We keep hearing the same thing from university and food labs: they want to sterilise media, liquids and glassware on their own bench floor, without plumbing and without waiting for the central kitchen. I want a floor-standing, top-loading steam autoclave for them, 1,500 a year, built for about $1,900 each. No porous or wrapped loads. It has to take eight 1-litre bottles (101 mm across, 225 tall) in two layers that lift out separately, so at least 45 litres. Programmes run from 105 to 135 °C. It plugs into an ordinary 120 V, 20 A outlet, and a full load should reach 121 °C within 75 minutes.

Space is tight. Everything, including the open lid, has to stay within 700 x 700 mm of floor. People lift bottles over the rim, so keep that below 1,050 mm. Empty it should weigh no more than 85 kg, and one person must be able to move it. Shutting the lid and locking it should be one simple hand movement each, at 60 N or less.

Safety matters most. Nobody may be able to open it under pressure, not in a power cut and not if the controller goes wrong. It must not boil dry. It has to pass IEC 61010-2-040 and stand on a 10 degree slope with the lid open. Spilt media at the mouth must not reach the electrics. Steam let off in a normal cycle should go into something the user can take out and empty, not into the room.

# The design

**What the steam asks for**

Saturated steam at 135 °C stands at 0.21 MPa gauge. I set the safety valve at 0.26 MPa and size everything for that. Out to the gasket's wall the lid is pushed up with π × 158² × 0.26 = 20.4 kN. That force decides the lock.

Four 101 mm bottles in a ring need a circle of 122 mm radius. The basket's rim leaves 139 mm, so a 300 mm bore suits them. From floor to mouth the chamber is 711 mm deep, which gives 50 L. Each layer has 257 mm below the pivots of the basket's handles, against a 225 mm bottle.

**Where the services go**

The rim height and the floor space fight each other. With the exhaust bottle (174 mm tall) under the chamber and below the drain hose, the rim would rise to about 1,095 mm, past the limit. Behind the chamber, the user couldn't reach the bottle. So the services stand in a column on the right. The chamber's axis sits 46 mm left of the cabinet's middle, which leaves 139 mm between insulation and right panel. The gauge and bottle face front; the breaker and drain are on the right. That panel is also the service panel and drops out from behind the deck's skirt with the lid locked.

**Vessel and mass**

The shell is 2 mm of 304 stainless. Hoop stress is 0.26 × 151 / 2 = 20 MPa. A 3 mm shell and 1.5 mm outer panels would add about 11 kg and use up the mass limit, so the panels stay at 1 mm. The bottom head is 5 mm, because heater studs and two ports pass through it. The lid is 4 mm with a 450 mm crown: 0.26 × 450 / 8 = 15 MPa in the crown. The 15 mm knuckle at its edge is stressed higher; that must be worked out before release, and may ask for a larger radius or thicker sheet.

**One hand movement against 20 kN**

Swing bolts round the rim would hold, but they need one movement each. A bayonet lid would have to turn, and the display and its cable sit on it. I choose six radial pins worked by one ring.

Each 11.9 mm pin passes through the lid's skirt into a blind hole in the flange and carries 3.4 kN. The skirt pulls between flange and guide, so the pin bends at about 82 MPa, a factor of about 3 for 303 stainless if all six share. Below each hole the skirt keeps 14.7 mm of metal, sheared at 29 MPa.

The ring turns 24 degrees, about 103 mm at the knob, and moves each pin 17.3 mm. Its six slots are straight and square to the radius at the locked end. There the slope is nil, so a pin cannot push the ring back. Each follower carries two rollers: one in the ring's slot, one in a slot of the fixed carrier plate. The plate takes the side force, which would otherwise cock the pin in its guide.

**Keeping it locked**

A sprung bolt drops into the ring, and in use only a live solenoid lifts it, so a power cut leaves the lid locked. With the right panel off, a serviceman can push it up from below. A pressure switch in the coil's own lead cuts the current above 5 kPa, whatever the controller does. The controller reads "locked" only when a switch pressed by the ring and the bolt's contact are both closed. Plain tracks on the board also put these two, and the lid and bottle switches, in series with the coil of a contactor in the heater's live wire. Without it a faulty controller could heat before the bolt has dropped, with only friction holding the ring. A transistor in series with the same coil lets the controller open the contactor too; otherwise a relay stuck on would heat the locked chamber until the safety valve blows.

**Seal and lid weight**

A flat gasket would need clamping force from the user's hand. A silicone lip touches the lid lightly, and the steam behind it presses it tighter. A turned wall backs it.

The lid's weight pulls with an estimated 21 N·m. Two torsion springs of 5 mm wire, nine turns at 36 mm, give about 0.108 N·m per degree each, or about 19 N·m together over 10 degrees of preload and 80 of closing. Hinge and hub have 8 mm holes for M6 screws, so the lid is set to its pins at assembly.

**Heat, water and exhaust**

Water charge, bottles and hot steel take about 6.5 MJ to reach 121 °C. At 1,850 W that is 59 minutes before losses; 1.5 kW would need 72 and leave only 3 for losses. 1,850 W draws 15.4 A. 2 kW would draw 16.7 A, above the 16 A usually allowed for one plug-in appliance on a shared circuit.

A perforated cover lies over the heater. Water is filled until it shows in the cover's 40 mm eye, about 3.5 L. The cut-out's bulb is tied on top of the element, so it falls dry first.

The cost aim rules out a vacuum pump, and the loads don't need one. Steam drives the air out through a port in the lower third of the chamber, past the temperature probe, into 1 L of water in the bottle. The exhaust valve is shut without current: if it opened in a power cut, hot liquids might boil over. The chamber then keeps its pressure behind the locked lid until it cools. A vacuum breaker opens at 0.5 kPa, before the cooling chamber can draw the bottle's water back.

**Spills**

A gutter runs round the flange, with a silicone lip reaching out under the deck's trim ring, and drains through the base. The supply, relay, contactor and control board sit on a tray with a front wall and a roof. A hood separates the bottle's bay from them.

**Making it at 1,500 a year**

- Shell and gutter wall: laser-cut, rolled, seam-welded. Small holes and butt seams.
- Lid and bottom head: drawn, with holes made after forming.
- Flange, bosses, pins, bushes: turned, with grooves open to the tool.
- Cabinet, frame, deck, lid arm: laser-cut and bent. At this volume that avoids press tools, which serves the cost aim; it asks for one bend radius per thickness and holes clear of the bends.
- Lid cover, knob, bezels, trim, drip tray: injection moulded, with draft and cored bosses.
- Pin guides: sintered bronze, oil-filled. 9,000 a year carry a die.
- Gasket and splash lip: moulded silicone.

Valves, sensors, heater, castors, display, relay, contactor and supply are bought. All ports have one thread, R1/4 in Rp1/4.

**Order of assembly**

The vessel is welded, passivated and pressure-tested. Splash lip, ring, guides, pins and followers go on, then heater, insulation and valves. Posts and castors go on the base, and the vessel hangs on the posts. Electrics follow, then rear, front and left panels and the deck. The lid is hung, set while shut and locked, and covered. The right panel goes on last, before bottle, heater cover and baskets.

**Check against the brief**

- Capacity: met, 50 L against 45, and eight bottles in two baskets that lift out separately.
- Plumbing: met, none needed. Water is poured in and leaves by the drain cock.
- Floor space: met. 600 mm wide with all castors swivelled outward; 633 mm deep from knob to open lid. The longer feet and larger bottle asked for below must keep within the 700 mm.
- Rim: met, 954 mm against 1,050.
- Mass: met as drawn, 74 kg against 85; the additions asked for below must fit in the 11 kg left. It rolls on four braked castors.
- 105 to 135 °C: the vessel and the 0.26 MPa safety valve allow it; control to be tested.
- 120 V, 20 A outlet: to be tested. The heater draws 15.4 A. Exhaust valve, bolt, display and contactor take 8 + 4 + 2 + 1 = 15 W at 24 V, about 0.3 A from the outlet at 80% efficiency and a power factor of 0.5. The sum, 15.7 A, is under 16 A, but the heater's tolerance can use up the difference, so it must be ordered at no more than 1.7% over its rating, and the total must be measured.
- 121 °C in 75 minutes: to be tested; 59 minutes before losses.
- One movement each: met, a push on the lid and a slide of the knob.
- 60 N: to be tested. Shutting the lid and sliding the knob are each estimated at 30 N. Opening takes about 50 N at the lid's edge, mostly for the 45 N magnetic catch.
- No opening under pressure: met in a power cut. Missed for a controller fault: below 5 kPa, still 390 N on the lid, it can release the bolt. A pin driven by chamber pressure through its own port, still to be sized, must block the ring until the lid can't lift.
- Boiling dry: to be tested; the cut-out trips at 160 °C.
- 10 degree slope: to be tested. The estimate is 11.4 degrees backward, with the castors swivelled inward. A push of a fifth of the weight at the top, as in IEC 61010-1, would tip it (tan 11.4° = 0.20), so it needs feet that reach further out: with the lid open, 0.2 × 1,401 = 280 mm from the centre of mass. How they clear the swivelling castors has to be worked out.
- IEC 61010-2-040: missed as drawn, because it builds on IEC 61010-1 and the push above tips the autoclave. The rest is to be tested.
- Spills: to be tested. The splash lip is notched at the six guides, and the lock's 24 V solenoid stands on the same plate as they do. So solenoid and lever switch are sealed types, rated for 180 and 150 °C; at the safety valve's setting the steam is at 140 °C, and the plate is no hotter.
- Exhaust: met only in part. One litre of water takes up about 0.15 kg of steam before it boils; the rest leaves by a hose under the base. Liquids must cool before venting. The bottle must grow to take a whole cycle's steam, still to be measured, which may widen the cabinet.
- Cost: not costed; parts and labour have yet to be added up against the $1,900. No pump, no press tools for the cabinet and one port thread serve it.

Weak spots: uneven sharing between the pins raises their stress. If only three carried the lid it would double to 164 MPa, a factor of about 1.5, so the sharing must be measured under pressure. Gauge, pressure sensor and pressure switch share one pipe, so a blockage would blind all three. The service release of the bolt works under pressure too. The pressure-driven pin would keep the lid shut in both cases, but gauge and sensor would still be blind, so the gauge must get a port of its own. A contactor that has welded shut shows only when the relay or the controller fails too, so it needs its own fault review. Air removal must be proved with probes in the load. The ABS knob sits on a steel lever that the vessel warms; its temperature must be measured.

The pressure-driven pin, the gauge's own port, the longer feet and the larger bottle are not in the model that follows yet. All four hold up its release.

design.py (build123d, millimetres) builds the pieces and their assembly, and ends with product, the parts list, where each made piece names the folder of its shop programs. Its other words: bodies: what moves as one, the first standing still; joins: how the copies of a body hold; joints: a tree, each at 0 in the pose drawn; stops: copies that meet at the end of a range; loops: pins that close a linkage; followers: pushed along until they touch; springs: their two ends; cables: drawn only; order: each copy with the way it comes from, and how far; show: about six seconds of the product at work; along: threaded on before the wire is fixed; beside: lies by the product; in_place: wound, tied or threaded where it sits; carries: the load of its use; yearly: how many are made in a year; spec: the ratings, loads, sizes and flows of such a product; fills: oil, gas, sand, potting or vacuum in a vessel, not drawn. Part 1 of 4:

FILE: design.py
"""Vertical top-loading steam autoclave, 50 L. The chamber's axis is the z axis."""
import math

from build123d import *
from build123d.topology import SkipClean


# Cabinet
WIDTH, DEPTH, CENTRE_X = 532, 436, 46
LEFT, RIGHT = CENTRE_X - WIDTH / 2, CENTRE_X + WIDTH / 2
FRONT = -216
REAR = FRONT + DEPTH
MIDDLE_Y = FRONT + DEPTH / 2
HEM_Z, BASE_Z, DECK_Z = 85, 107, 950
SHEET, FRAME_SHEET = 1, 2
PANEL_TOP = DECK_Z - 3 * SHEET
RETURN, LIP, DECK_DROP, DECK_NOSE = 26, 15, 24, 4  # returns and lips
SEAM_INSET, SEAM_ZS = 14, (94, 500, 900)  # side screws
SEAM_YS = (FRONT + SEAM_INSET, REAR - SEAM_INSET)
DECK_SCREW_YS, DECK_SCREW_Z = (MIDDLE_Y - 100, MIDDLE_Y + 100), 935
PILOT, SMALL_PILOT, CLEAR_4, CLEAR_6, CLEAR_10 = 3.2, 2.3, 4.5, 6.6, 11
POST_X, POST_YS, POST_W, POST_D, POST_TAB = 178, (-188, 196), 44, 22, 28
POST_BOLT_X, POST_BOLT_PITCH = POST_X + 15, 20
CASTOR_H, WHEEL_D, CASTOR_TRAIL, CASTOR_XS = BASE_Z - FRAME_SHEET, 75, 24, (-POST_BOLT_X, RIGHT - 28)
BARB_GRIP = SHEET + 0.3  # a snap takes the sheet with its paint
ROOT_R, SHUT_OFF = 1.25, 3  # mouldings: radius of inside corners, and lean of edges where the mould's halves meet
CAP_SIZE, CAP_R, CAP_WALL = 100, 70, 2.5
PEG_D, PEG_L, CAP_PEGS = 4, 6, [(-25, 65), (-65, 25)]
TRIM_IN, TRIM_OUT, TRIM_WALL, TRIM_DEPTH, TRIM_PLAY, TRIM_BARB = 179, 191, 3, 18, 0.5, 0.8
DECK_HOLE_R = TRIM_IN + TRIM_WALL + ROOT_R + TRIM_PLAY
DRIP_W, DRIP_BACK, DRIP_SCREW_Y, DRIP_PEGS = 238, 254, 240, [(-100, 195), (100, 195)]
STRIKE_W, STRIKE_D, STRIKE_Y = 44, 16, -200

# Things set into the panels
SLOT_Z, SLOT_W, SLOT_H, BEZEL_WALL = 898, 142, 42, 2.5
BEZEL_RIM, BARB_L = BEZEL_WALL + ROOT_R, 20  # the bezels' seats in the panel
GAUGE_X, GAUGE_Z, GAUGE_D = 254, 810, 60
BLANK_Z, BLANK_W, BLANK_H, BLANK_STUD = 693, 96, 112, 65
BAY_X, BAY_Z, BAY_W, BAY_H, BEZEL_DEPTH = 242, 255, 112, 180, 14
BAY_FLOOR = BAY_Z - BAY_H / 2 + 1
BOTTLE_W, BOTTLE_H, BOTTLE_L, BOTTLE_WALL = 106, 174, 160, 1.5
BOTTLE_Y, NECK_Y, NECK_D, SHOULDER_Z, NECK_Z = FRONT + 5, 130, 36, 118, 136  # depth and neck
HOSE_BORE, HOSE_D, ELBOW_X, ELBOW_Z, ELBOW_LEG, ELBOW_DROP, DIP_L = 8, 13, 7.5, 11, 35, 44, 106
BAY_LEGS = (FRONT + 30, BOTTLE_Y + BOTTLE_L + SHEET)
BAY_FEET = [(BAY_X, BAY_LEGS[0] - 14), (BAY_X, BAY_LEGS[1] + 14)]
HOOD_REAR, HOOD_TOP, HOOD_SCREW_ZS, WALL_W = 20, 400, (250, 350), RIGHT - 3 * SHEET - POST_X
HOOD_FOOT, HOOD_HOSE = (POST_X + 50, HOOD_REAR - 30), (BAY_X + ELBOW_X, -140)
BOTTLE_SWITCH_Z, BOTTLE_SWITCH_L, BOTTLE_SWITCH_EARS = 230, HOOD_REAR - SHEET - BOTTLE_Y - BOTTLE_L, (-19, 19)
BREAKER_Y, BREAKER_Z, BREAKER_PITCH = 125, 760, 56
CONDUIT_X, CONDUIT_D, CONDUIT_Z, CUT_OUT_Z, GLAND_Z = 249, 25, 790, 500, 300
GROMMET_D, OUTLETS = 20, {"relief": (280, 36), "vent": (280, -5), "gutter": (150, -115)}  # hoses through the base

# Pressure vessel
BORE_R, SHELL_T, HEAD_T, EDGE_BREAK = 150, 2, 5, 0.5
FLOOR_Z, HEAD_SEAM_Z, NECK_SEAM_Z = 234, 300, 878
FLAT_R, DISH_R, HEAD_KNUCKLE = 55, 300, 30
PLATE_Z, PLATE_T = 910, 6
PLATE_X, PLATE_Y, PLATE_TAB_W, PLATE_TAB_Z = (-214, 240), (-206, 214), 200, 848
GUTTER_R, GUTTER_T, GUTTER_Z, GUTTER_TOP, LEDGE_T = 170.5, 2, 898, 914, 6
GUTTER_DRAIN_R, GUTTER_DRAIN_D, SPLASH_R, SPLASH_TOP = 164.5, 8, 183, 929
FLANGE_R, NECK_R, WALL_R, SEAT_Z, MOUTH_Z = 160, 153, 158, 936, 945
BEAD_DEPTH, BEAD_H, LIP_Z, PIN_SEAT_DEPTH = 0.8, 2.65, 16.4, 4.5
PIPE_D, PIPE_PITCH = 13.16, 1.337  # ISO 7-1: taper R1/4 in Rp1/4, which seals on the thread and is tight at any bearing
PIPE_GRIP, HEX_GAP, HEX_TOP = 10, 2, 10
BOSS_D, BOSS_L, BOSS_SPIGOT, PORT_D = 22, 14, 17.8, 18
PORT_X = BORE_R + SHELL_T + BOSS_L
PORT_ZS = {"gauge": GAUGE_Z, "safety": 620, "exhaust": 450}
TEE_L, TEE_REACH, TEE_RISE, VALVE_OUTLET = 62, 45, 24, (36, 0, 24)
SIPHON_DROP, SIPHON_W, MANIFOLD_Y, MANIFOLD_L, MANIFOLD_TOP, MANIFOLD_PORTS = 100, 50, FRONT + 42, 88, 21, (26, 56)
HEATER_PITCH, HEATER_STUD, HEATER_D, HEATER_Z, HEATER_RUN_Y = 64, 14, 10, 262, 40
BULB_D, BULB_L, BULB_TIES = 6, 70, (-22, 22)
DRAIN_D, DRAIN_AT, DRAIN_CUP_D, DRAIN_CUP_L, SPOUT_Y, DRAIN_FEET = 12, Vector(264, 105, 145), 64, 20, 52, (-22, 22)
DRAIN_FACE = RIGHT - 2 * SHEET - DRAIN_AT.X
FELT_T, FELT_H, FELT_GAP, BAND_ZS = 20, 573, 14, (380, 760)
SHELF_R, SHELF_Z, SHELF_T, SHELF_LEG_R, SHELF_LEG_W, SHELF_EYE = 146, 292, 2, 138, 20, 40

# Lock: six radial pins, worked by a cam ring under the carrier plate
PIN_ANGLES = range(0, 360, 60)
PIN_Z, PIN_D, PIN_L, PIN_PLAY, PIN_NOSE = 921, 12, 45, 0.1, 28
PIN_TAPER, PIN_TAPER_L = 2, 2.5
FOLLOWER_D, FOLLOWER_L, FOLLOWER_Z, ROLLER_D, ROLLER_LS = 6, 30, 895.5, 8, (8, 6)
FOLLOWER_SEAT, FOLLOWER_HEAD, FOLLOWER_HEAD_T = FOLLOWER_D - 0.03, 10, 3
CAM_R, CAM_SLOT = 183, ROLLER_D + 0.3
SWING, LEVER_ANGLE = 12, -5  # degrees from straight ahead; locked is to the left
LOCK, UNLOCK = -SWING - LEVER_ANGLE, SWING - LEVER_ANGLE
CAM_RISE = CAM_R * math.tan(math.radians(2 * SWING))
PIN_STROKE = math.hypot(CAM_R, CAM_RISE) - CAM_R
PIN_OUT = CAM_R / math.cos(math.radians(LOCK)) - CAM_R
RING_IN, RING_OUT, RING_Z, RING_T = 174.5, 209, 898, 5
LEVER_W, KNOB_R, TONGUE_W, TONGUE_L = 22, 220, 10, 20
KNOB_SCREW = (0, -4.6, 14)  # where its head bears, under the knob
GUIDE_R, GUIDE_W, GUIDE_H, GUIDE_L, GUIDE_FOOT = 175, 44, 33, 38, 10
GUIDE_SCREWS = [(18, -16), (18, 16)]
BUSH_ANGLES, BUSH_D, BUSH_FLANGE_D, BUSH_FLANGE_T = (30, 150, 245, 295), 16, 25, 4
BUSH_R = RING_OUT + BUSH_D / 2 + 0.2
BOLT_R, BOLT_ANGLE, BOLT_D, BOLT_STROKE = 198, 30, 6, 5
TRIP_R, TRIP_W, SWITCH_TRAVEL, SWITCH_HOLES = 221, 10, 2.5, [(4, -14), (4, -31)]
PLUNGER_STROKE = 4

# Lid: its sizes are for the shut lid, with z = 0 on the liner's underside
OPEN, LINER_Z, LINER_T, HINGE_Y, HINGE_Z = 80, 965, 3, 260, 911
SKIRT_R, SKIRT_Z, KNUCKLE_Z, LID_KNUCKLE, CROWN_R, LID_T = 164, 900, 937, 15, 450, 4
SKIRT_HOLE, SKIRT_HOLE_BREAK = PIN_D + 0.5, 0.3
CROWN_CENTRE = KNUCKLE_Z - LINER_Z - math.sqrt((CROWN_R - LID_KNUCKLE) ** 2 - (SKIRT_R - LID_KNUCKLE) ** 2)
HUB_D, HUB_H, HUB_RIM, HUB_RECESS, HUB_BORE, HUB_BOLT_R = 60, 16, 3, 5, 18, 18
HUB_Z = CROWN_CENTRE + math.sqrt((CROWN_R + LID_T) ** 2 - (HUB_D / 2 - HUB_RIM) ** 2)
ARM_T, ARM_X, ARM_FRONT, ARM_REAR, CHEEK_X = 3, 73.5, -192, 272, 69  # arm inside the cover and hinge below it
ARM_TOP = HUB_Z + HUB_H + ARM_T
ARM_STUDS = [(x, y) for y in (-174, 170) for x in (-90, 90)]
SHAFT_D, CLIP_D, CLIP_T, CLIP_X = 12, 9, 1.1, 74
GROOVE_W, SHAFT_END = CLIP_T + 0.2, CLIP_X + 5
SPRING_WIRE, SPRING_R, SPRING_TURNS, SPRING_PITCH, SPRING_PRELOAD = 5, 18, 9, 5.5, 10
SPRING_XS, SPRING_LEGS, ARBOR_D = (-56, 7), (47, 44), 28
SPRING_WRAP = 360 * SPRING_TURNS + 90 - OPEN
ARBOR_L = CHEEK_X - ARM_T - 0.5
ROD = Vector(0, SPRING_R + (SPRING_WIRE + SHAFT_D) / 2, 34)  # from the hinge, lid shut
ROD_OPEN = ROD.rotate(Axis.X, -OPEN)
HINGE_BOLTS = [(x, z) for x in (-52, 52) for z in (860, 878)]
SETTING_HOLE, WASHER_T = 8, 1.6  # hinge and hub can be set 1 each way
TAB_SCREWS, HINGE_GAP = [(-88, 870), (88, 870)], 142
COVER_W, COVER_FRONT, COVER_REAR, COVER_H, COVER_WALL, COVER_ROOT_R = 536, -216, 280, 50, 3, 1.5
BAND_W, BAND_OUT, BAND_H, BAND_EDGE_H = 339, 4, 81, 55
GRIP_X, GRIP_Y, GRIP_Z = 170, -119, 32
LINER_HOLE_R, INSERT_D, INSERT_L = 130, 5, 6
LINER_CLEAR = 5.5  # under the screws' heads, room for the scatter of the cover's shrinkage
LINER_SCREWS = [(CENTRE_X + x, y) for x, y in [(-132, -201), (96, -201), (-185, -106), (185, -106), (-253, -30),
                                               (253, -30), (-253, 210), (253, 210), (96, 264)]]
DISPLAY_Y, DISPLAY_PITCH, DISPLAY_T, DISPLAY_GLASS = -75, (112, 66), 8, (104, 66)
FOAM_T, FOAM_GAP, FOAM_W = 1.5, 1, 4  # seal round the display
CATCH_PITCH, CATCH_EAR_Y = 58, STRIKE_Y + 6
BLOCK_X, BLOCK_Y, BLOCK_W, BLOCK_L, BLOCK_H = -191, 229, 50, 48, 22
LID_SWITCH_Y, LID_SWITCH_DROP, LID_SWITCH_EARS = BLOCK_Y + 5, 30, (-19, 19)
CONDUIT_Y, BOOT_L = 254, 36

# Baskets
BASKET_R, BASKET_T, BASKET_WALL_H, BASKET_FLOOR_R, RIM_WIRE = 141, 0.8, 263, 143, 5
MESH, MESH_PITCH, MESH_COLUMNS, MESH_ROWS = 8, 10, 88, 24
RIM_R = BASKET_R + BASKET_T / 2
BASKET_H = BASKET_T + BASKET_WALL_H + RIM_WIRE
EYE_COLUMNS, EYE_W, EYE_H = (9, 34, 53, 78), 7.6, 6  # notches for the bails, shut by the rim
BAIL_WIRE, BAIL_L, BAIL_ROOT, BAIL_TIP, BAIL_END, BAIL_R = 4, 235, 81, 72, 95.5, 66
BAIL_HEAD, BAIL_HEAD_T = 7, 1.5
BAIL_X = RIM_R * math.cos(math.radians((EYE_COLUMNS[0] + 0.5) * 360 / MESH_COLUMNS))
BASKET_TURN, BAIL_DROOPS = 128, (2, 45, 2, 32)

# Electrics, with places on the tray as (y, z), but the grommet's as (x, z)
TRAY_Y, TRAY_Z, TRAY_GROMMET = (45, 214), (330, 820), (245, 560)
TRAY_X = POST_X + SHEET
TRAY_SCREWS = [(POST_YS[1], z) for z in (350, 565, 780)]
SUPPLY_AT, SUPPLY_PITCH, RELAY_AT, RELAY_PITCH = (110, 540), 55, (125, 400), 72
CONTACTOR_AT, CONTACTOR_PITCH = (165, 620), 46
TRAY_EARTHS = [(72, 360), (72, 450)]  # one for the cord, one for the bonding wires
PANEL_EARTH_Z, BASE_EARTH, PLATE_EARTH = 450, (225, 65), (228, 100)
BOARD_AT, BOARD_SIZE, BOARD_PITCH, BOARD_T, STANDOFF_H = (112, 700), (100, 90), (90, 80), 1.6, 8
CORE_PITCH, VH, XH, PH = 2.5, 3.96, 2.5, 2  # three JST series: a plug fits no socket with another pin-out
# each socket's x, y and the span of its outer pins
SOCKETS = {"supply": (-30, -37, VH), "relay": (-10, -37, XH), "exhaust": (10, -37, XH), "bolt": (30, -37, XH), "probe": (-32, 37, PH),
           "sensor": (-18, 37, 2 * XH), "lever": (-4, 37, PH), "lid": (10, 37, PH), "display": (27, 37, 3 * XH),
           "contactor": (38, 0, 2 * PH)}

ADD, CUT = Mode.ADD, Mode.SUBTRACT
BASE = (Align.CENTER, Align.CENTER, Align.MIN)
UP, DOWN = (0, 0, 1), (0, 0, -1)
TO_LEFT, TO_RIGHT, TO_FRONT, TO_REAR = (-1, 0, 0), (1, 0, 0), (0, -1, 0), (0, 1, 0)


# Features that many pieces share; those that return nothing work on the part being built

def at(point, way=UP, across=None):
    """A place whose z axis points along way."""
    return Location(Plane(origin=point, z_dir=way, x_dir=across))


def grid(pitch_x, pitch_y, x=0, y=0):
    return [(x + i * pitch_x / 2, y + j * pitch_y / 2) for i in (-1, 1) for j in (-1, 1)]


def block(xs, ys, zs, mode=ADD):
    with Locations([(sum(xs) / 2, sum(ys) / 2, sum(zs) / 2)]):
        Box(xs[1] - xs[0], ys[1] - ys[0], zs[1] - zs[0], mode=mode)


def rounds(d, length, points, way=UP, mode=ADD):
    with Locations([at(p, way) for p in points]):
        Cylinder(d / 2, length, align=BASE, mode=mode)


def holes(d, depth, points, way=UP):
    rounds(d, depth, points, way, CUT)


def hexagon(flats, length, place, mode=ADD):
    with BuildSketch(Plane(place)) as section:
        RegularPolygon(flats / 2, 6, major_radius=False)
    extrude(section.sketch, length, mode=mode)


def turned(*profile):
    with BuildSketch(Plane.XZ) as section:
        Polygon(*profile, align=None)
    revolve(section.sketch, Axis.Z)


def outline(corners, radius):
    """A polygon with round corners: one radius for all, or one for each."""
    turn = sum(a[0] * b[1] - a[1] * b[0] for a, b in zip(corners, corners[1:] + corners[:1]))
    with BuildSketch() as shape:
        Polygon(*(corners if turn > 0 else corners[::-1]), align=None)
        for corner, r in zip(corners, radius if isinstance(radius, list) else [radius] * len(corners)):
            if r:
                fillet(shape.vertices().sort_by_distance(corner)[0], r)
    return shape.sketch


def slab(plane, shape, span, mode=ADD):
    """A flat shape drawn out from span[0] to span[1] on the axis square to the plane."""
    way = sum(plane.z_dir)
    extrude(plane.offset(way * span[0]) * shape, span[1] - span[0], dir=plane.z_dir * way, mode=mode)


def drafted(shape, start, end, angle):
    """A flat shape drawn from z = start to end, narrowing by angle."""
    solid = extrude(shape, abs(end - start), taper=angle, mode=Mode.PRIVATE)
    return Pos(Z=start) * (solid if end > start else solid.mirror(Plane.XY))


def level(shapes, z):
    return shapes.filter_by_position(Axis.Z, z - 0.01, z + 0.01)


def hollow(shape, start, end, angle, radius=ROOT_R):
    """The room of a drafted pocket, whose floor at z = end meets the walls with a radius."""
    room = drafted(shape, start, end, angle)
    return room.fillet(radius, level(room.edges(), end))


def round_roots(z, radius=ROOT_R):
    """Rounds the foot of all that stands on the flat faces at height z."""
    fillet([edge for flat in level(faces().filter_by(Plane.XY), z) for foot in flat.inner_wires() for edge in foot.edges()], radius)


def tapered_posts(d, start, end, points, angle=0.5, mode=ADD):
    """Bosses, pegs or cored holes, d across at start and narrowing toward end."""
    length = abs(end - start)
    with Locations([at((*p, start), UP if end > start else DOWN) for p in points]):
        Cone(d / 2, d / 2 - length * math.tan(math.radians(angle)), length, align=BASE, mode=mode)


def panel_shape(width, height, radius, centre=(0, 0)):
    with BuildSketch() as shape, Locations(centre):
        RectangleRounded(width, height, radius)
    return shape.sketch


def folded(plane, corners, t, span, radius=None):
    """Sheet with square bends: the metal lies to the left of the line through corners; the inner radius is t unless given."""
    near = [Vector(c) for c in corners]
    steps = [(b - a).normalized() for a, b in zip(near, near[1:])]
    lefts = [Vector(), *[Vector(-step.Y, step.X) * t for step in steps], Vector()]
    far = [point + before + after for point, before, after in zip(near, lefts, lefts[1:])]
    radii = [(radius or t) + t * (a.cross(b).Z > 0) for a, b in zip(steps, steps[1:])]
    facing = [2 * (radius or t) + t - r for r in radii]
    slab(plane, outline([(p.X, p.Y) for p in near + far[::-1]], [0, *radii, 0, 0, *facing[::-1], 0]), span)


def make_wire(path, d, wall=0):
    with BuildPart() as wire:
        with BuildSketch(Plane(origin=path @ 0, z_dir=path % 0)):
            Circle(d / 2)
            if wall:
                Circle(d / 2 - wall, mode=CUT)
        sweep(path=path, is_frenet=False)
    return wire.part


def make_tube(outer, inner, length):
    with BuildPart() as tube:
        Cylinder(outer / 2, length, align=BASE)
        Hole(inner / 2)
    return tube.part


# Pressure vessel

def make_shell():
    with BuildPart() as shell:
        add(make_tube(2 * (BORE_R + SHELL_T), 2 * BORE_R, NECK_SEAM_Z - HEAD_SEAM_Z))
        holes(PORT_D, 10, [(BORE_R - 5, 0, z - HEAD_SEAM_Z) for z in PORT_ZS.values()], TO_RIGHT)
    return shell.part


HEAD_KNUCKLE_Z = DISH_R - math.sqrt((DISH_R - HEAD_KNUCKLE) ** 2 - (BORE_R - HEAD_KNUCKLE - FLAT_R) ** 2)
STUDS = [(s * HEATER_PITCH / 2, 0) for s in (-1, 1)]
HEAD_HOLES = [(0, 0, PORT_D), (0, HEATER_RUN_Y, PORT_D), *[(*p, HEATER_STUD + 0.5) for p in STUDS]]


def head_form(out, top=HEAD_SEAM_Z - FLOOR_Z):
    """What the bottom head encloses, grown by out."""
    centre, knuckle = Vector(FLAT_R, DISH_R), Vector(BORE_R - HEAD_KNUCKLE, HEAD_KNUCKLE_Z)
    blend, side = centre + (knuckle - centre).normalized() * (DISH_R + out), (BORE_R + out, HEAD_KNUCKLE_Z)
    with BuildPart() as form:
        with BuildSketch(Plane.XZ):
            with BuildLine():
                Polyline(side, (BORE_R + out, top), (0, top), (0, -out), (FLAT_R, -out))
                RadiusArc((FLAT_R, -out), blend, -DISH_R - out)
                RadiusArc(blend, side, -HEAD_KNUCKLE - out)
            make_face()
        revolve(axis=Axis.Z)
    return form.part


def make_bottom_head():
    with BuildPart() as head:
        add(head_form(HEAD_T))
        add(head_form(0), mode=CUT)
        for x, y, d in HEAD_HOLES:
            holes(d, HEAD_T, [(x, y, 0)], DOWN)
    return head.part


def make_flange():
    """Its wall backs the gasket against the steam; the noses of the lock pins bear in the six blind holes; its ledge is the gutter's floor."""
    neck, ledge, seat, mouth, pin = (z - PLATE_Z for z in (NECK_SEAM_Z, GUTTER_Z, SEAT_Z, MOUTH_Z, PIN_Z))
    r, groove = SKIRT_HOLE / 2, WALL_R + BEAD_DEPTH
    with BuildPart() as drilled:
        turned((0, 0), (r, 0), (r, PIN_SEAT_DEPTH), (0, PIN_SEAT_DEPTH + r / math.tan(math.radians(59))))
    with BuildPart() as flange:
        turned((BORE_R, neck), (NECK_R, neck), (NECK_R, ledge - LEDGE_T), (GUTTER_R - 0.1, ledge - LEDGE_T), (GUTTER_R - 0.1, ledge),
               (FLANGE_R, ledge), (FLANGE_R, mouth - 0.5), (FLANGE_R - 0.5, mouth),
               (WALL_R + 0.5, mouth), (WALL_R, mouth - 0.5), (WALL_R, seat + BEAD_H), (groove, seat + BEAD_H), (groove, seat),
               (BORE_R + EDGE_BREAK, seat), (BORE_R, seat - EDGE_BREAK))
        with PolarLocations(FLANGE_R, len(PIN_ANGLES)), Locations(at((0, 0, pin), TO_LEFT)):
            add(drilled.part, mode=CUT)
        holes(GUTTER_DRAIN_D, LEDGE_T, [(GUTTER_DRAIN_R, 0, ledge)], DOWN)
    return flange.part


def make_gutter_wall():
    """Joins the flange's ledge to the carrier plate; the lid's skirt drips inside it."""
    return make_tube(2 * (GUTTER_R + GUTTER_T), 2 * GUTTER_R, GUTTER_TOP - GUTTER_Z + LEDGE_T)


def splash_notches():
    """They clear the pin guides, and widen upward."""
    notch = drafted(panel_shape(30, GUIDE_W + 3, 2, (GUIDE_R, 0)), SPLASH_TOP - PLATE_Z + 1, GUTTER_TOP - PLATE_Z, SHUT_OFF)
    return [Rot(Z=a) * notch for a in PIN_ANGLES]


def make_splash_lip():
    """Stretched over the gutter's wall, it reaches out under the trim ring and leads spills into the gutter."""
    inner, outer, foot, top = GUTTER_R + GUTTER_T - 0.3, GUIDE_R - 0.2, GUTTER_TOP - PLATE_Z, SPLASH_TOP - PLATE_Z
    with BuildPart() as lip:
        turned((inner, 0), (outer, 0), (outer, foot + 1), (SPLASH_R, top - 2), (SPLASH_R, top), (SPLASH_R - 1.5, top), (inner, foot + 1))
        add(splash_notches(), mode=CUT)
    return lip.part


def make_gasket():
    """Its bead springs into the flange's groove; steam presses its back to the wall and its lip to the lid."""
    inner, back, bead = WALL_R - 3.5, WALL_R + 0.6, WALL_R + BEAD_DEPTH + 0.5
    with BuildPart() as gasket:
        turned((inner, 0), (bead, 0), (bead, BEAD_H - 0.7), (back, BEAD_H), (back, MOUTH_Z - SEAT_Z), (WALL_R, 12), (WALL_R - 2, 14.3),
               (BORE_R + 0.6, LIP_Z + 1.5), (BORE_R, LIP_Z), (inner, 13))
    return gasket.part


def make_port_boss():
    with BuildPart() as boss:
        turned((PIPE_D / 2, -SHELL_T), (BOSS_SPIGOT / 2, -SHELL_T), (BOSS_SPIGOT / 2, 0), (BOSS_D / 2, 0),
               (BOSS_D / 2, BOSS_L - 0.5), (BOSS_D / 2 - 0.5, BOSS_L), (PIPE_D / 2, BOSS_L))
    return boss.part


POST_FEET = [(s * POST_BOLT_X, y) for s in (-1, 1) for y in POST_YS]
POST_BOLTS = [(x, y + s * POST_BOLT_PITCH / 2) for x, y in POST_FEET for s in (-1, 1)]
GUIDES = [Rot(Z=a) * Pos(GUIDE_R, 0, PLATE_Z) for a in PIN_ANGLES]
BUSHES = [Rot(Z=a) * Pos(BUSH_R, 0, RING_Z - BUSH_FLANGE_T) for a in BUSH_ANGLES]
SOLENOID = Rot(Z=BOLT_ANGLE) * Pos(BOLT_R, 0, PLATE_Z)
LEVER_SWITCH = Rot(Z=-SWING) * Pos(TRIP_R, -TRIP_W / 2, PLATE_Z - PLATE_T)


def spot(place, *point):
    """Where a point of a piece lies once the piece is in its place."""
    return (place * Pos(*point)).position


PLATE_TAPS = [spot(guide, *screw) for guide in GUIDES for screw in GUIDE_SCREWS] + [bush.position for bush in BUSHES]


def make_carrier_plate():
    tab, start = REAR - SHEET, REAR - SHEET - PLATE_T - 6.5
    (left, right), (front, rear), notch, relief = PLATE_X, PLATE_Y, SLOT_W / 2 + 12, PLATE_TAB_W / 2 + 8
    with BuildPart() as plate:
        slab(Plane.XY, outline([(left, rear), (left, front), (-notch, front), (-notch, front + 10), (notch, front + 10), (notch, front),
                                (right, front), (right, rear), (relief, rear), (relief, start - 3), (-relief, start - 3), (-relief, rear)],
                               [6, 6, 3, 3, 3, 3, 6, 6, 3, 3, 3, 3]), (-PLATE_T, 0))
        folded(Plane.YZ, [(tab, PLATE_TAB_Z - PLATE_Z), (tab, 0), (start - 5, 0)], PLATE_T,
               (-PLATE_TAB_W / 2, PLATE_TAB_W / 2), 6.5)
        for x in SPRING_XS:  # the balance springs' legs reach in here
            block((x - 6, x + 6), (start - 4, tab), (-22, 0), CUT)
        Hole(GUTTER_R + GUTTER_T + 0.2)
        with BuildSketch(), PolarLocations(CAM_R + PIN_STROKE / 2, len(PIN_ANGLES)):
            SlotCenterToCenter(PIN_STROKE + 1, CAM_SLOT)
        extrude(amount=-PLATE_T, mode=CUT)
        holes(6, PLATE_T, [(p.X, p.Y) for p in PLATE_TAPS] + POST_BOLTS, DOWN)
        holes(12, PLATE_T, [spot(SOLENOID, 0, 0, -PLATE_Z)], DOWN)
        holes(4, PLATE_T, [PLATE_EARTH], DOWN)
        holes(3, PLATE_T, [spot(LEVER_SWITCH, x, y, PLATE_T - PLATE_Z) for x, y in SWITCH_HOLES], DOWN)
        holes(6, PLATE_T, [(x, tab, z - PLATE_Z) for x, z in HINGE_BOLTS], TO_FRONT)
        holes(4, PLATE_T, [(x, tab, z - PLATE_Z) for x, z in TAB_SCREWS], TO_FRONT)
    return plate.part


def gauge_path():
    """Condensate stands in the U and keeps the steam from gauge, sensor and pressure switch."""
    x, end = GAUGE_X - PORT_X - HEX_TOP - 2, MANIFOLD_Y + MANIFOLD_L - 14
    return FilletPolyline((0, 0, 0), (x, 0, 0), (x, 0, -SIPHON_DROP), (x, -SIPHON_W, -SIPHON_DROP), (x, -SIPHON_W, 0), (x, end, 0), radius=18).wire()


def make_gauge_pipe():
    return make_wire(gauge_path(), 6, 1)


def make_insulation():
    """Glass-fibre felt, left open along the row of ports."""
    with BuildPart() as jacket:
        with BuildSketch(Plane.XZ.rotated((0, 0, FELT_GAP / 2))), Locations((BORE_R + SHELL_T, 0)):
            Rectangle(FELT_T, FELT_H, align=Align.MIN)
        revolve(axis=Axis.Z, revolution_arc=360 - FELT_GAP)
    return jacket.part


def make_heater_cover():
    """Perforated shelf on four legs, which stand on the head's knuckle. It is lifted by its eye, and water is filled until it shows there."""
    corner = math.hypot(SHELF_LEG_R, SHELF_LEG_W / 2) - BORE_R + HEAD_KNUCKLE
    foot = FLOOR_Z + HEAD_KNUCKLE_Z - math.sqrt(HEAD_KNUCKLE ** 2 - corner ** 2) - SHELF_Z
    with BuildPart() as leg:
        folded(Plane.XZ, [(SHELF_LEG_R, foot), (SHELF_LEG_R, 0), (SHELF_LEG_R - 10, 0)], SHELF_T, (-SHELF_LEG_W / 2, SHELF_LEG_W / 2))
    with BuildPart() as cover:
        with BuildSketch():
            Circle(SHELF_R)
            with PolarLocations(SHELF_LEG_R + 6, 4):
                Rectangle(20, SHELF_LEG_W + 4, mode=CUT)
            Circle(SHELF_EYE / 2, mode=CUT)
            with Locations([p for p in GridLocations(22, 22, 11, 11) if SHELF_EYE * 0.75 < p.position.length < 120]):
                Circle(5, mode=CUT)
        extrude(amount=-SHELF_T)
        with PolarLocations(0, 4):
            add(leg.part)
    return cover.part


# Lock

def make_pin_guide():
    """Oil-filled bronze; the follower passes free through its slit."""
    height = PIN_Z - PLATE_Z
    with BuildPart() as guide:
        slab(Plane.YZ, outline([(-GUIDE_W / 2, 0), (GUIDE_W / 2, 0), (GUIDE_W / 2, GUIDE_H), (-GUIDE_W / 2, GUIDE_H)],
                               [1, 1, 5, 5]), (0, 5))
        half = [(GUIDE_W / 2, 0), (GUIDE_W / 2, GUIDE_FOOT), (10, GUIDE_FOOT), (10, height + 11)]
        slab(Plane.YZ, outline(half + [(-y, z) for y, z in half[::-1]], [1, 0.5, 0.5, 8, 8, 0.5, 0.5, 1]), (5, GUIDE_L))
        holes(PIN_D + 0.2, GUIDE_L, [(0, 0, height)], TO_RIGHT)
        block((0, GUIDE_L), (-FOLLOWER_D / 2 - 0.5, FOLLOWER_D / 2 + 0.5), (0, height), CUT)
        holes(CLEAR_6, GUIDE_FOOT, GUIDE_SCREWS)
    return guide.part


def make_lock_pin():
    """The tapered nose draws the lid down on its gasket."""
    r = (PIN_D - PIN_PLAY) / 2
    with BuildPart() as pin:
        turned((0, 0), (r - 0.5, 0), (r, 0.5), (r, PIN_L - PIN_TAPER_L), (r - PIN_TAPER, PIN_L), (0, PIN_L))
        holes(FOLLOWER_SEAT, PIN_D, [(0, -PIN_D / 2, PIN_L - PIN_NOSE)], TO_REAR)
    return pin.part


def follower_profile(stock=0):
    """The follower's half section, with stock for grinding on its shank."""
    r, head, end = FOLLOWER_D / 2, FOLLOWER_HEAD / 2, -FOLLOWER_HEAD_T
    return [(0, end), (head - 0.5, end), (head, end + 0.5), (head, 0), (r + stock, 0), (r + stock, FOLLOWER_L - 1 - 2 * stock),
            (r - 0.5, FOLLOWER_L), (0, FOLLOWER_L)]


def make_follower():
    """Pressed into the lock pin; two rollers turn on its ground shank, and its head keeps them on."""
    with BuildPart() as follower:
        turned(*follower_profile())
    return follower.part


def make_cam_ring():
    with BuildPart() as ring:
        with BuildSketch():
            Circle(RING_OUT)
            with Locations((0, -KNOB_R)):
                Rectangle(LEVER_W, 30, align=(Align.CENTER, Align.MIN))
                Rectangle(TONGUE_W, TONGUE_L, align=(Align.CENTER, Align.MAX))
            with Locations((TRIP_R - 5, 0)):  # trips the lever switch
                RectangleRounded(22, TRIP_W, 1)
            Circle(RING_IN, mode=CUT)
            with PolarLocations(CAM_R, len(PIN_ANGLES), SWING), Locations((0, -CAM_RISE / 2)):
                SlotOverall(CAM_RISE + CAM_SLOT - 0.2, CAM_SLOT, rotation=90, mode=CUT)
            with PolarLocations(BOLT_R, 1, BOLT_ANGLE + SWING):  # takes the bolt, which a serviceman can push up from below
                Circle(BOLT_D / 2 + 1, mode=CUT)
        extrude(amount=RING_T)
        holes(3, RING_T, [(0, -KNOB_R - KNOB_SCREW[2])])
    return ring.part


def make_ring_bush():
    top = PLATE_Z - PLATE_T - RING_Z + BUSH_FLANGE_T
    with BuildPart() as bush:
        turned((CLEAR_6 / 2, 0), (BUSH_FLANGE_D / 2, 0), (BUSH_FLANGE_D / 2, BUSH_FLANGE_T), (BUSH_D / 2, BUSH_FLANGE_T),
               (BUSH_D / 2, top), (CLEAR_6 / 2, top))
    return bush.part


def make_knob():
    """Slides onto the cam ring's tongue; a screw from below holds it."""
    with BuildPart() as knob:
        extrude(panel_shape(35, 33, 3), 10, taper=1.5)
        extrude(Pos(Z=10) * panel_shape(16, 28, 3), 30, taper=3.5)
        fillet(knob.edges().group_by(Axis.Z)[-1], 1)
        round_roots(10)
        for side in (-1, 1):
            add(hollow(panel_shape(8, 28, 1.6, (side * 11, 0)), 0, 8, 2), mode=CUT)
            add(hollow(panel_shape(10, 7, 2.8, (0, side * 7.8)), 0, 37, 2), mode=CUT)
            add(hollow(panel_shape(11, 7, 1.6, (0, side * 10.5)), 0, 8, 2), mode=CUT)
        for width, depth in ((TONGUE_W + 0.6, TONGUE_L + 1), (TONGUE_W - 2, 37)):
            with BuildSketch():
                Rectangle(width, RING_T + 0.6)
            extrude(amount=depth, taper=0.5, mode=CUT)
        holes(3.2, 3, [KNOB_SCREW], TO_REAR)
        holes(6.4, 10, [KNOB_SCREW], TO_FRONT)
    return knob.part


def panel_seat(width, height):
    """Rounds the root of a bezel's wall. Four lands centre it in the panel's hole; those at the sides carry barbs, which snap behind the panel."""
    round_roots(0)
    wall, land = width / 2 + BEZEL_WALL, width / 2 + BEZEL_RIM
    add(drafted(panel_shape(10, height + 2 * BEZEL_RIM, 1), 0, -2, 1.5))
    barb = [(wall - 1, 0), (land, 0), (land, -BARB_GRIP), (land + 0.7, -BARB_GRIP), (land + 0.7, -BARB_GRIP - 0.8), (wall - 1, -BARB_GRIP - 8)]
    for side in (-1, 1):
        slab(Plane.XZ, outline([(side * x, z) for x, z in barb], 0), (-BARB_L / 2, BARB_L / 2))


def slot_well(out):
    """The slot plate's recess, grown by out; its floor curves about the chamber's axis."""
    with BuildPart() as well:
        add(drafted(panel_shape(SLOT_W + 2 * out, SLOT_H + 2 * out, 2 + out), BEZEL_WALL, -20, 1.5))
        holes(2 * (-FRONT - 0.5 - out), 2 * SLOT_H, [(0, -SLOT_H, FRONT)], TO_REAR)
        fillet(well.faces().filter_by(GeomType.CYLINDER).sort_by(SortBy.AREA)[-1].edges(), ROOT_R + out)
    return well.part


def make_slot_plate():
    lever = RING_Z + RING_T / 2 - SLOT_Z
    with BuildPart() as plate:
        extrude(panel_shape(SLOT_W + 14, SLOT_H + 12, 5), BEZEL_WALL, taper=1.5)
        add(slot_well(BEZEL_WALL))
        panel_seat(SLOT_W, SLOT_H)
        add(slot_well(0), mode=CUT)
        extrude(panel_shape(124, RING_T + 3, 1, (0, lever)), -20, mode=CUT)
    return plate.part


# Lid

def lid_form(out, rim=SKIRT_Z - LINER_Z):
    """What the pressure lid encloses, grown by out."""
    centre, knuckle = Vector(0, CROWN_CENTRE), Vector(SKIRT_R - LID_KNUCKLE, KNUCKLE_Z - LINER_Z)
    blend = centre + (knuckle - centre).normalized() * (CROWN_R + out)
    side, apex = (SKIRT_R + out, knuckle.Y), (0, CROWN_CENTRE + CROWN_R + out)
    with BuildPart() as form:
        with BuildSketch(Plane.XZ):
            with BuildLine():
                Polyline(apex, (0, rim), (SKIRT_R + out, rim), side)
                RadiusArc(side, blend, -LID_KNUCKLE - out)
                RadiusArc(blend, apex, -CROWN_R - out)
            make_face()
        revolve(axis=Axis.Z)
    return form.part


def make_pressure_lid():
    with BuildPart() as lid:
        add(lid_form(LID_T))
        add(lid_form(0), mode=CUT)
        chamfer(lid.faces().sort_by(Axis.Z)[0].edges(), EDGE_BREAK)
        with PolarLocations(SKIRT_R, len(PIN_ANGLES)), Locations(at((0, 0, PIN_Z - LINER_Z), TO_RIGHT)):
            Cylinder(SKIRT_HOLE / 2, 4 * LID_T, mode=CUT)
        chamfer(lid.edges(Select.NEW), SKIRT_HOLE_BREAK)
    return lid.part


HUB_BOLTS = [(p.position.X, p.position.Y) for p in PolarLocations(HUB_BOLT_R, 3, 90)]


def make_lid_hub():
    r = HUB_D / 2
    with BuildPart() as hub:
        turned((r - HUB_RIM, 0), (r, 0), (r, HUB_H), (HUB_BORE / 2, HUB_H), (HUB_BORE / 2, HUB_RECESS), (r - HUB_RIM, HUB_RECESS))
        holes(6, HUB_H, HUB_BOLTS)
    return hub.part


def make_lid_arm():
    """A channel over the lid: its feet carry the liner, its cheeks reach down to the hinge."""
    y, z, inner = HINGE_Y, HINGE_Z - LINER_Z, ARM_X - ARM_T
    cheek = outline([(205, 20), (205, -6), (y - 14, -6), (y - 14, z - 14), (y + 12, z - 14), (y + 41, z + 28), (y + 41, -3),
                     (ARM_REAR, -3), (ARM_REAR, 20)], [0, 4, 3, 10, 10, 10, 8, 2, 0])
    with BuildPart() as arm:
        folded(Plane.XZ, [(ARM_X, 14), (ARM_X, ARM_TOP), (-ARM_X, ARM_TOP), (-ARM_X, 14)], ARM_T, (ARM_FRONT, ARM_REAR))
        for side in (-1, 1):
            slab(Plane.YZ, cheek, sorted((side * inner, side * ARM_X)))
        for x, foot in ARM_STUDS:
            corners = [(math.copysign(inner, x), 20), (math.copysign(inner, x), LINER_T), (x * 1.1, LINER_T)]
            folded(Plane.XZ, corners if x > 0 else corners[::-1], ARM_T, (foot - 18, foot + 18))
        for window in (-110, 150):
            slab(Plane.XY, panel_shape(96, 130, 15, (0, window)), (ARM_TOP - ARM_T, ARM_TOP), CUT)
        holes(SETTING_HOLE, ARM_T, [(*p, ARM_TOP) for p in HUB_BOLTS], DOWN)
        holes(CLEAR_4, ARM_T, [(*p, LINER_T) for p in ARM_STUDS])
        holes(SHAFT_D + 2, 2 * ARM_X, [(-ARM_X, y, z)], TO_RIGHT)
        holes(SHAFT_D, 2 * ARM_X, [ROD + (-ARM_X, y, z)], TO_RIGHT)
    return arm.part


def make_hinge_bracket():
    """The tails of its cheeks stop the open lid; the tab on top carries the drip tray."""
    web, stop, low = REAR - SHEET - HINGE_Y, ROD_OPEN.Z - SHAFT_D / 2 + PIN_PLAY / 2, PLATE_TAB_Z + 2 - HINGE_Z
    root, top = web + 2 * ARM_T, DECK_Z - HINGE_Z
    cheek = outline([(root, low), (5, low), (47, stop - 12), (47, stop), (22, stop), (15, 16), (root, 20)], [0, 10, 5, 2, 4, 12, 0])
    with BuildPart() as bracket:
        folded(Plane.XY, [(-CHEEK_X, root + 5), (-CHEEK_X, web), (CHEEK_X, web), (CHEEK_X, root + 5)], ARM_T, (low, 20))
        for side in (-1, 1):
            slab(Plane.YZ, cheek, sorted((side * (CHEEK_X - ARM_T), side * CHEEK_X)))
        folded(Plane.YZ, [(DRIP_SCREW_Y + 8 - HINGE_Y, top), (web, top), (web, 15)], ARM_T, (-25, 25))
        holes(SHAFT_D, 2 * CHEEK_X, [(-CHEEK_X, 0, 0)], TO_RIGHT)
        holes(SETTING_HOLE, ARM_T, [(x, web, z - HINGE_Z) for x, z in HINGE_BOLTS], TO_REAR)
        with BuildSketch(Plane.XZ.offset(-web)), Locations([(x, -SPRING_R) for x in SPRING_XS]):
            SlotOverall(SPRING_WIRE + 2, SPRING_WIRE + 0.2)
        extrude(amount=-ARM_T, mode=CUT)
        holes(3, ARM_T, [(0, DRIP_SCREW_Y - HINGE_Y, top)], DOWN)
    return bracket.part


def make_hinge_shaft():
    r = (SHAFT_D - PIN_PLAY) / 2
    half = [(r, CLIP_X), (CLIP_D / 2, CLIP_X), (CLIP_D / 2, CLIP_X + GROOVE_W), (r, CLIP_X + GROOVE_W),
            (r, SHAFT_END - 0.5), (r - 0.5, SHAFT_END), (0, SHAFT_END)]
    with BuildPart() as shaft:
        turned(*[(x, -z) for x, z in half[::-1]], *half)
    return shaft.part


def spring_path():
    coil = Helix(SPRING_PITCH, SPRING_PITCH * SPRING_WRAP / 360, SPRING_R)
    tips = coil @ 0 - (0, SPRING_LEGS[0]), coil @ 1 + Vector(0, SPRING_LEGS[1]).rotate(Axis.Z, SPRING_WRAP)
    legs = Line(tips[0], coil @ 0), Line(coil @ 1, tips[1])
    return Wire([legs[0].edge(), coil.edge(), legs[1].edge()])


def make_balance_spring():
    """Torsion spring, as it stands with the lid open; shutting the lid winds it tighter."""
    path = spring_path()
    with BuildPart() as spring:
        with BuildSketch(Plane(origin=path @ 0, z_dir=path % 0)):
            Circle(SPRING_WIRE / 2)
        sweep(path=path, is_frenet=True)
    return spring.part


def make_spring_arbor():
    return make_tube(ARBOR_D, SHAFT_D + 0.2, ARBOR_L)


def cover_form(inset):
    """The cover's outside, or with inset what lies that far within it."""
    middle, length = (CENTRE_X, (COVER_FRONT + COVER_REAR) / 2), COVER_REAR - COVER_FRONT - 2 * inset
    front, rear = COVER_FRONT - BAND_OUT, COVER_REAR + BAND_OUT
    roof = [(front, 0), (rear, 0), (rear, BAND_EDGE_H), (rear - 140, BAND_H), (front + 85, BAND_H), (front, BAND_EDGE_H)]
    with BuildPart() as band:
        with BuildSketch(), Locations(middle):
            Rectangle(BAND_W - 2 * inset, length + 2 * BAND_OUT)
        extrude(amount=BAND_H, taper=1.5)
        slab(Plane.YZ, outline([(y, z and z - inset) for y, z in roof], [0, 0, 0, 200, 60, 0]), (LEFT, RIGHT), Mode.INTERSECT)
        flanks = band.faces().filter_by(lambda face: 0 < face.normal_at().Z < 0.1)
        fillet(flanks.edges().filter_by_position(Axis.Z, 1, BAND_H + 1), COVER_ROOT_R + COVER_WALL - inset)
    with BuildPart() as form:
        extrude(panel_shape(COVER_W - 2 * inset, length, 6 - inset, middle), COVER_H - inset, taper=1.5)
        fillet(form.edges().group_by(Axis.Z)[-1], 4 - inset)
        add(band.part)
        if not inset:
            fillet(form.edges(Select.NEW).filter_by(Axis.Y), COVER_ROOT_R)
    return form.part


def grip_shapes(grow):
    """The two finger recesses in plan; they run out past the cover's corners."""
    x, y, far = GRIP_X - grow, GRIP_Y + grow, 120 + 2 * grow
    return [outline([(CENTRE_X + s * a, b) for a, b in [(x, y), (x, y - far), (x + far, y - far), (x + far, y)]],
                    [CAP_R + grow, 0, 0, 0]) for s in (-1, 1)]


def grip_rooms(grow, start, end, angle=0.5):
    return [drafted(shape, start, end, angle) for shape in grip_shapes(grow)]


DISPLAY_SCREWS = grid(*DISPLAY_PITCH, CENTRE_X, DISPLAY_Y)
DISPLAY_Z = BAND_H - COVER_WALL - DISPLAY_T


def make_lid_cover():
    room, roof = cover_form(COVER_WALL), COVER_H - COVER_WALL
    with BuildPart() as inner:
        add(grip_rooms(2.6, COVER_H, 0) + grip_rooms(4.5, roof, COVER_H))
        round_roots(roof, COVER_ROOT_R)
        tapered_posts(10, BAND_H, LINER_T, LINER_SCREWS)
        holes(INSERT_D, INSERT_L, [(*p, LINER_T) for p in LINER_SCREWS])
        tapered_posts(INSERT_D, LINER_T + INSERT_L, BAND_H, LINER_SCREWS, mode=CUT)
        tapered_posts(6.4, BAND_H, DISPLAY_Z, DISPLAY_SCREWS, 1)
        add(cover_form(COVER_WALL / 2), mode=Mode.INTERSECT)
    with BuildPart() as cover:
        add(cover_form(0))
        add(room, mode=CUT)
        add(inner.part)
        add([hollow(shape, 0, roof, 0.5, COVER_ROOT_R) & room for shape in grip_shapes(0)], mode=CUT)
        add(grip_rooms(0, 0, GRIP_Z, SHUT_OFF), mode=CUT)
        holes(SMALL_PILOT, DISPLAY_T + 0.5, [(*p, DISPLAY_Z) for p in DISPLAY_SCREWS])
        add(drafted(panel_shape(98, 58, 4, (CENTRE_X, DISPLAY_Y)), BAND_H, BAND_H - COVER_WALL, 20), mode=CUT)
    return cover.part


def make_display_seal():
    with BuildPart() as seal:
        extrude(panel_shape(*DISPLAY_GLASS, 3), FOAM_T)
        extrude(panel_shape(*(size - 2 * FOAM_W for size in DISPLAY_GLASS), 2), FOAM_T, mode=CUT)
    return seal.part


CATCH_SCREWS = [(s * CATCH_PITCH / 2, CATCH_EAR_Y) for s in (-1, 1)]
BLOCK_SCREW = (BLOCK_X, BLOCK_Y - 6)


def make_liner():
    gap = COVER_WALL + 0.5
    front, rear = COVER_FRONT - BAND_OUT + gap, COVER_REAR - gap
    with BuildPart() as liner:
        with BuildSketch():
            add(panel_shape(COVER_W - 2 * gap, rear - front, 3, (CENTRE_X, (front + rear) / 2)))
            add(panel_shape(BAND_W - 2 * gap, 20, 1, (CENTRE_X, rear + BAND_OUT - 10)))
            add(grip_shapes(GRIP_X - BAND_W / 2 + gap), mode=CUT)
            Circle(LINER_HOLE_R, mode=CUT)
            for side in (-1, 1):
                add(panel_shape(ARM_T + 2, 100, 1, (side * (ARM_X - ARM_T / 2), 253)), mode=CUT)
            fillet(vertices().group_by(Axis.Y)[0], 1)
        extrude(amount=LINER_T)
        holes(LINER_CLEAR, LINER_T, LINER_SCREWS)
        holes(4, LINER_T, ARM_STUDS)
        holes(SMALL_PILOT, LINER_T, [*CATCH_SCREWS, BLOCK_SCREW])
        holes(PEG_D + 0.4, LINER_T, [(BLOCK_X, BLOCK_Y + BLOCK_L - 9)])
        holes(CONDUIT_D, LINER_T, [(CONDUIT_X, CONDUIT_Y)])
    return liner.part


def make_switch_block():
    """With the lid shut it presses the lid switch behind the deck."""
    floor = CAP_WALL - BLOCK_H
    with BuildPart() as body:
        add(drafted(panel_shape(BLOCK_W, BLOCK_L, 3.5, (0, BLOCK_L / 2)), 0, -BLOCK_H, 1.5))
        add(drafted(panel_shape(BLOCK_W - 10, 13, 2, (0, -4.5)), 0, -CAP_WALL, 1.5))
        fillet(body.edges(Select.NEW).filter_by_position(Axis.Z, -BLOCK_H, -1), ROOT_R)
        add(hollow(panel_shape(BLOCK_W - 5, BLOCK_L - 5, 2, (0, BLOCK_L / 2)), 0, floor, 1.5), mode=CUT)
        with BuildSketch(Plane.XY.offset(-BLOCK_H)), Locations((0, BLOCK_L / 2)), GridLocations(0, 8, 1, 5):
            Rectangle(BLOCK_W - 10, 1.5)
        extrude(amount=0.4, mode=CUT)
        tapered_posts(PEG_D + 0.4, floor, LINER_T, [(0, BLOCK_L - 9)], 0.7)
        round_roots(floor)
        holes(3.2, CAP_WALL, [(0, BLOCK_SCREW[1] - BLOCK_Y)], DOWN)
    return body.part


def make_strike():
    with BuildPart() as strike:
        extrude(panel_shape(STRIKE_W, STRIKE_D, 1), SHEET)
    return strike.part


# Frame and cabinet

CASTORS = [(x, y) for x in CASTOR_XS for y in POST_YS]  # at the cabinet's corners; the left stems also hold their posts
FOOT_BOLTS = POST_FEET[2:]
BASE_SCREWS = [*BAY_FEET, HOOD_FOOT]
DRAIN_SCREWS = [(DRAIN_AT.X - 16, DRAIN_AT.Y + y) for y in DRAIN_FEET]


def make_base():
    t, drop = FRAME_SHEET, HEM_Z - BASE_Z
    left, right, front, rear = LEFT + 2 * SHEET, RIGHT - 2 * SHEET, FRONT + SHEET, REAR - SHEET
    with BuildPart() as base:
        folded(Plane.XZ, [(right, drop), (right, 0), (left, 0), (left, drop)], t, (front + 2 * t, rear - 2 * t))
        folded(Plane.YZ, [(rear, drop), (rear, 0), (front, 0), (front, drop)], t, (left + 3 * t, right - 3 * t))
        holes(CLEAR_10, t, CASTORS + FOOT_BOLTS, DOWN)
        holes(PILOT + 0.3, t, BASE_SCREWS + DRAIN_SCREWS, DOWN)
        holes(4, t, [BASE_EARTH], DOWN)
        holes(GROMMET_D, t, OUTLETS.values(), DOWN)
        holes(PILOT + 0.3, WIDTH, [(LEFT, y, SEAM_ZS[0] - BASE_Z) for y in SEAM_YS], TO_RIGHT)
        with BuildSketch(), GridLocations(20, 0, 9, 1):  # air comes in here
            SlotOverall(140, 6, rotation=90)
        extrude(amount=-t, mode=CUT)
    return base.part

def make_post():
    t, top, half = FRAME_SHEET, PLATE_Z - PLATE_T - BASE_Z, POST_W / 2
    with BuildPart() as post:
        folded(Plane.XY, [(-POST_D, -half), (0, -half), (0, half), (-POST_D, half)], t, (3 * t, top - 3 * t))
        folded(Plane.XZ, [(POST_TAB, top), (-t, top), (-t, 0), (POST_TAB, 0)], t, (2 * t - half, half - 2 * t))
        holes(CLEAR_10, t, [(POST_BOLT_X - POST_X, 0)])
        holes(CLEAR_6, t, [(POST_BOLT_X - POST_X, s * POST_BOLT_PITCH / 2, top) for s in (-1, 1)], DOWN)
        holes(PILOT + 0.3, t, [(0, 0, z - BASE_Z) for z in {*HOOD_SCREW_ZS, *[z for _, z in TRAY_SCREWS]}], TO_LEFT)
    return post.part


def end_panel(lips, earth_side):
    """Front or rear panel: its outer face is y = 0, with returns for the side screws and lips under the deck."""
    half = WIDTH / 2 - SHEET
    folded(Plane.XY, [(-half, RETURN), (-half, 0), (half, 0), (half, RETURN)], SHEET, (HEM_Z, PANEL_TOP))
    for span in lips:
        folded(Plane.YZ, [(LIP, DECK_Z - SHEET), (0, DECK_Z - SHEET), (0, PANEL_TOP - 5)], SHEET, span)
    holes(CLEAR_4, WIDTH, [(-WIDTH / 2, SEAM_INSET, SEAM_ZS[0])], TO_RIGHT)
    holes(PILOT, WIDTH, [(-WIDTH / 2, SEAM_INSET, z) for z in SEAM_ZS[1:]], TO_RIGHT)
    holes(4, SHEET, [(earth_side * half, SEAM_INSET, PANEL_EARTH_Z)], (-earth_side, 0, 0))


BLANK_STUDS = [(GAUGE_X, BLANK_Z + s * BLANK_STUD) for s in (-1, 1)]


def make_front_panel():
    fit = 2 * BEZEL_RIM + 0.2
    with BuildPart() as panel:
        end_panel([(30 - WIDTH / 2, WIDTH / 2 - 30)], 1)
        with BuildSketch(Plane.XZ):
            add(panel_shape(SLOT_W + fit, SLOT_H + fit, 4, (-CENTRE_X, SLOT_Z)))
            add(panel_shape(BAY_W + fit, BAY_H + fit, 13, (BAY_X - CENTRE_X, BAY_Z)))
            add(panel_shape(BLANK_W, BLANK_H, 1, (GAUGE_X - CENTRE_X, BLANK_Z)))
        extrude(amount=-SHEET, mode=CUT)
        holes(GAUGE_D + 0.5, SHEET, [(GAUGE_X - CENTRE_X, 0, GAUGE_Z)], TO_REAR)
        holes(4, SHEET, [(x - CENTRE_X, 0, z) for x, z in BLANK_STUDS], TO_REAR)
    return panel.part


def make_rear_panel():
    """Drawn from behind, so x runs the other way."""
    switch_z = LINER_Z - BLOCK_H - LID_SWITCH_DROP
    with BuildPart() as panel:
        end_panel([(30 - WIDTH / 2, CENTRE_X - HINGE_GAP / 2 - 5), (CENTRE_X + HINGE_GAP / 2 + 5, WIDTH / 2 - 60)], -1)
        with BuildSketch(Plane.XZ):
            add(panel_shape(HINGE_GAP, 2 * (DECK_Z - PLATE_TAB_Z), 3, (CENTRE_X, DECK_Z)))
            with Locations((CENTRE_X, 740), (CENTRE_X, 420)), GridLocations(100, 14, 3, 5):
                SlotOverall(80, 5)
        extrude(amount=-SHEET, mode=CUT)
        holes(CLEAR_4, SHEET, [(CENTRE_X - x, 0, z) for x, z in TAB_SCREWS], TO_REAR)
        holes(CONDUIT_D, SHEET, [(CENTRE_X - CONDUIT_X, 0, CONDUIT_Z)], TO_REAR)
        holes(16.2, SHEET, [(CENTRE_X - CONDUIT_X, 0, GLAND_Z)], TO_REAR)
        holes(10.5, SHEET, [(CENTRE_X - CONDUIT_X, 0, CUT_OUT_Z)], TO_REAR)
        holes(8.5, SHEET, [(CENTRE_X - BLOCK_X, 0, switch_z)], TO_REAR)
        holes(SMALL_PILOT, SHEET, [(CENTRE_X - BLOCK_X + x, 0, switch_z) for x in LID_SWITCH_EARS], TO_REAR)
    return panel.part
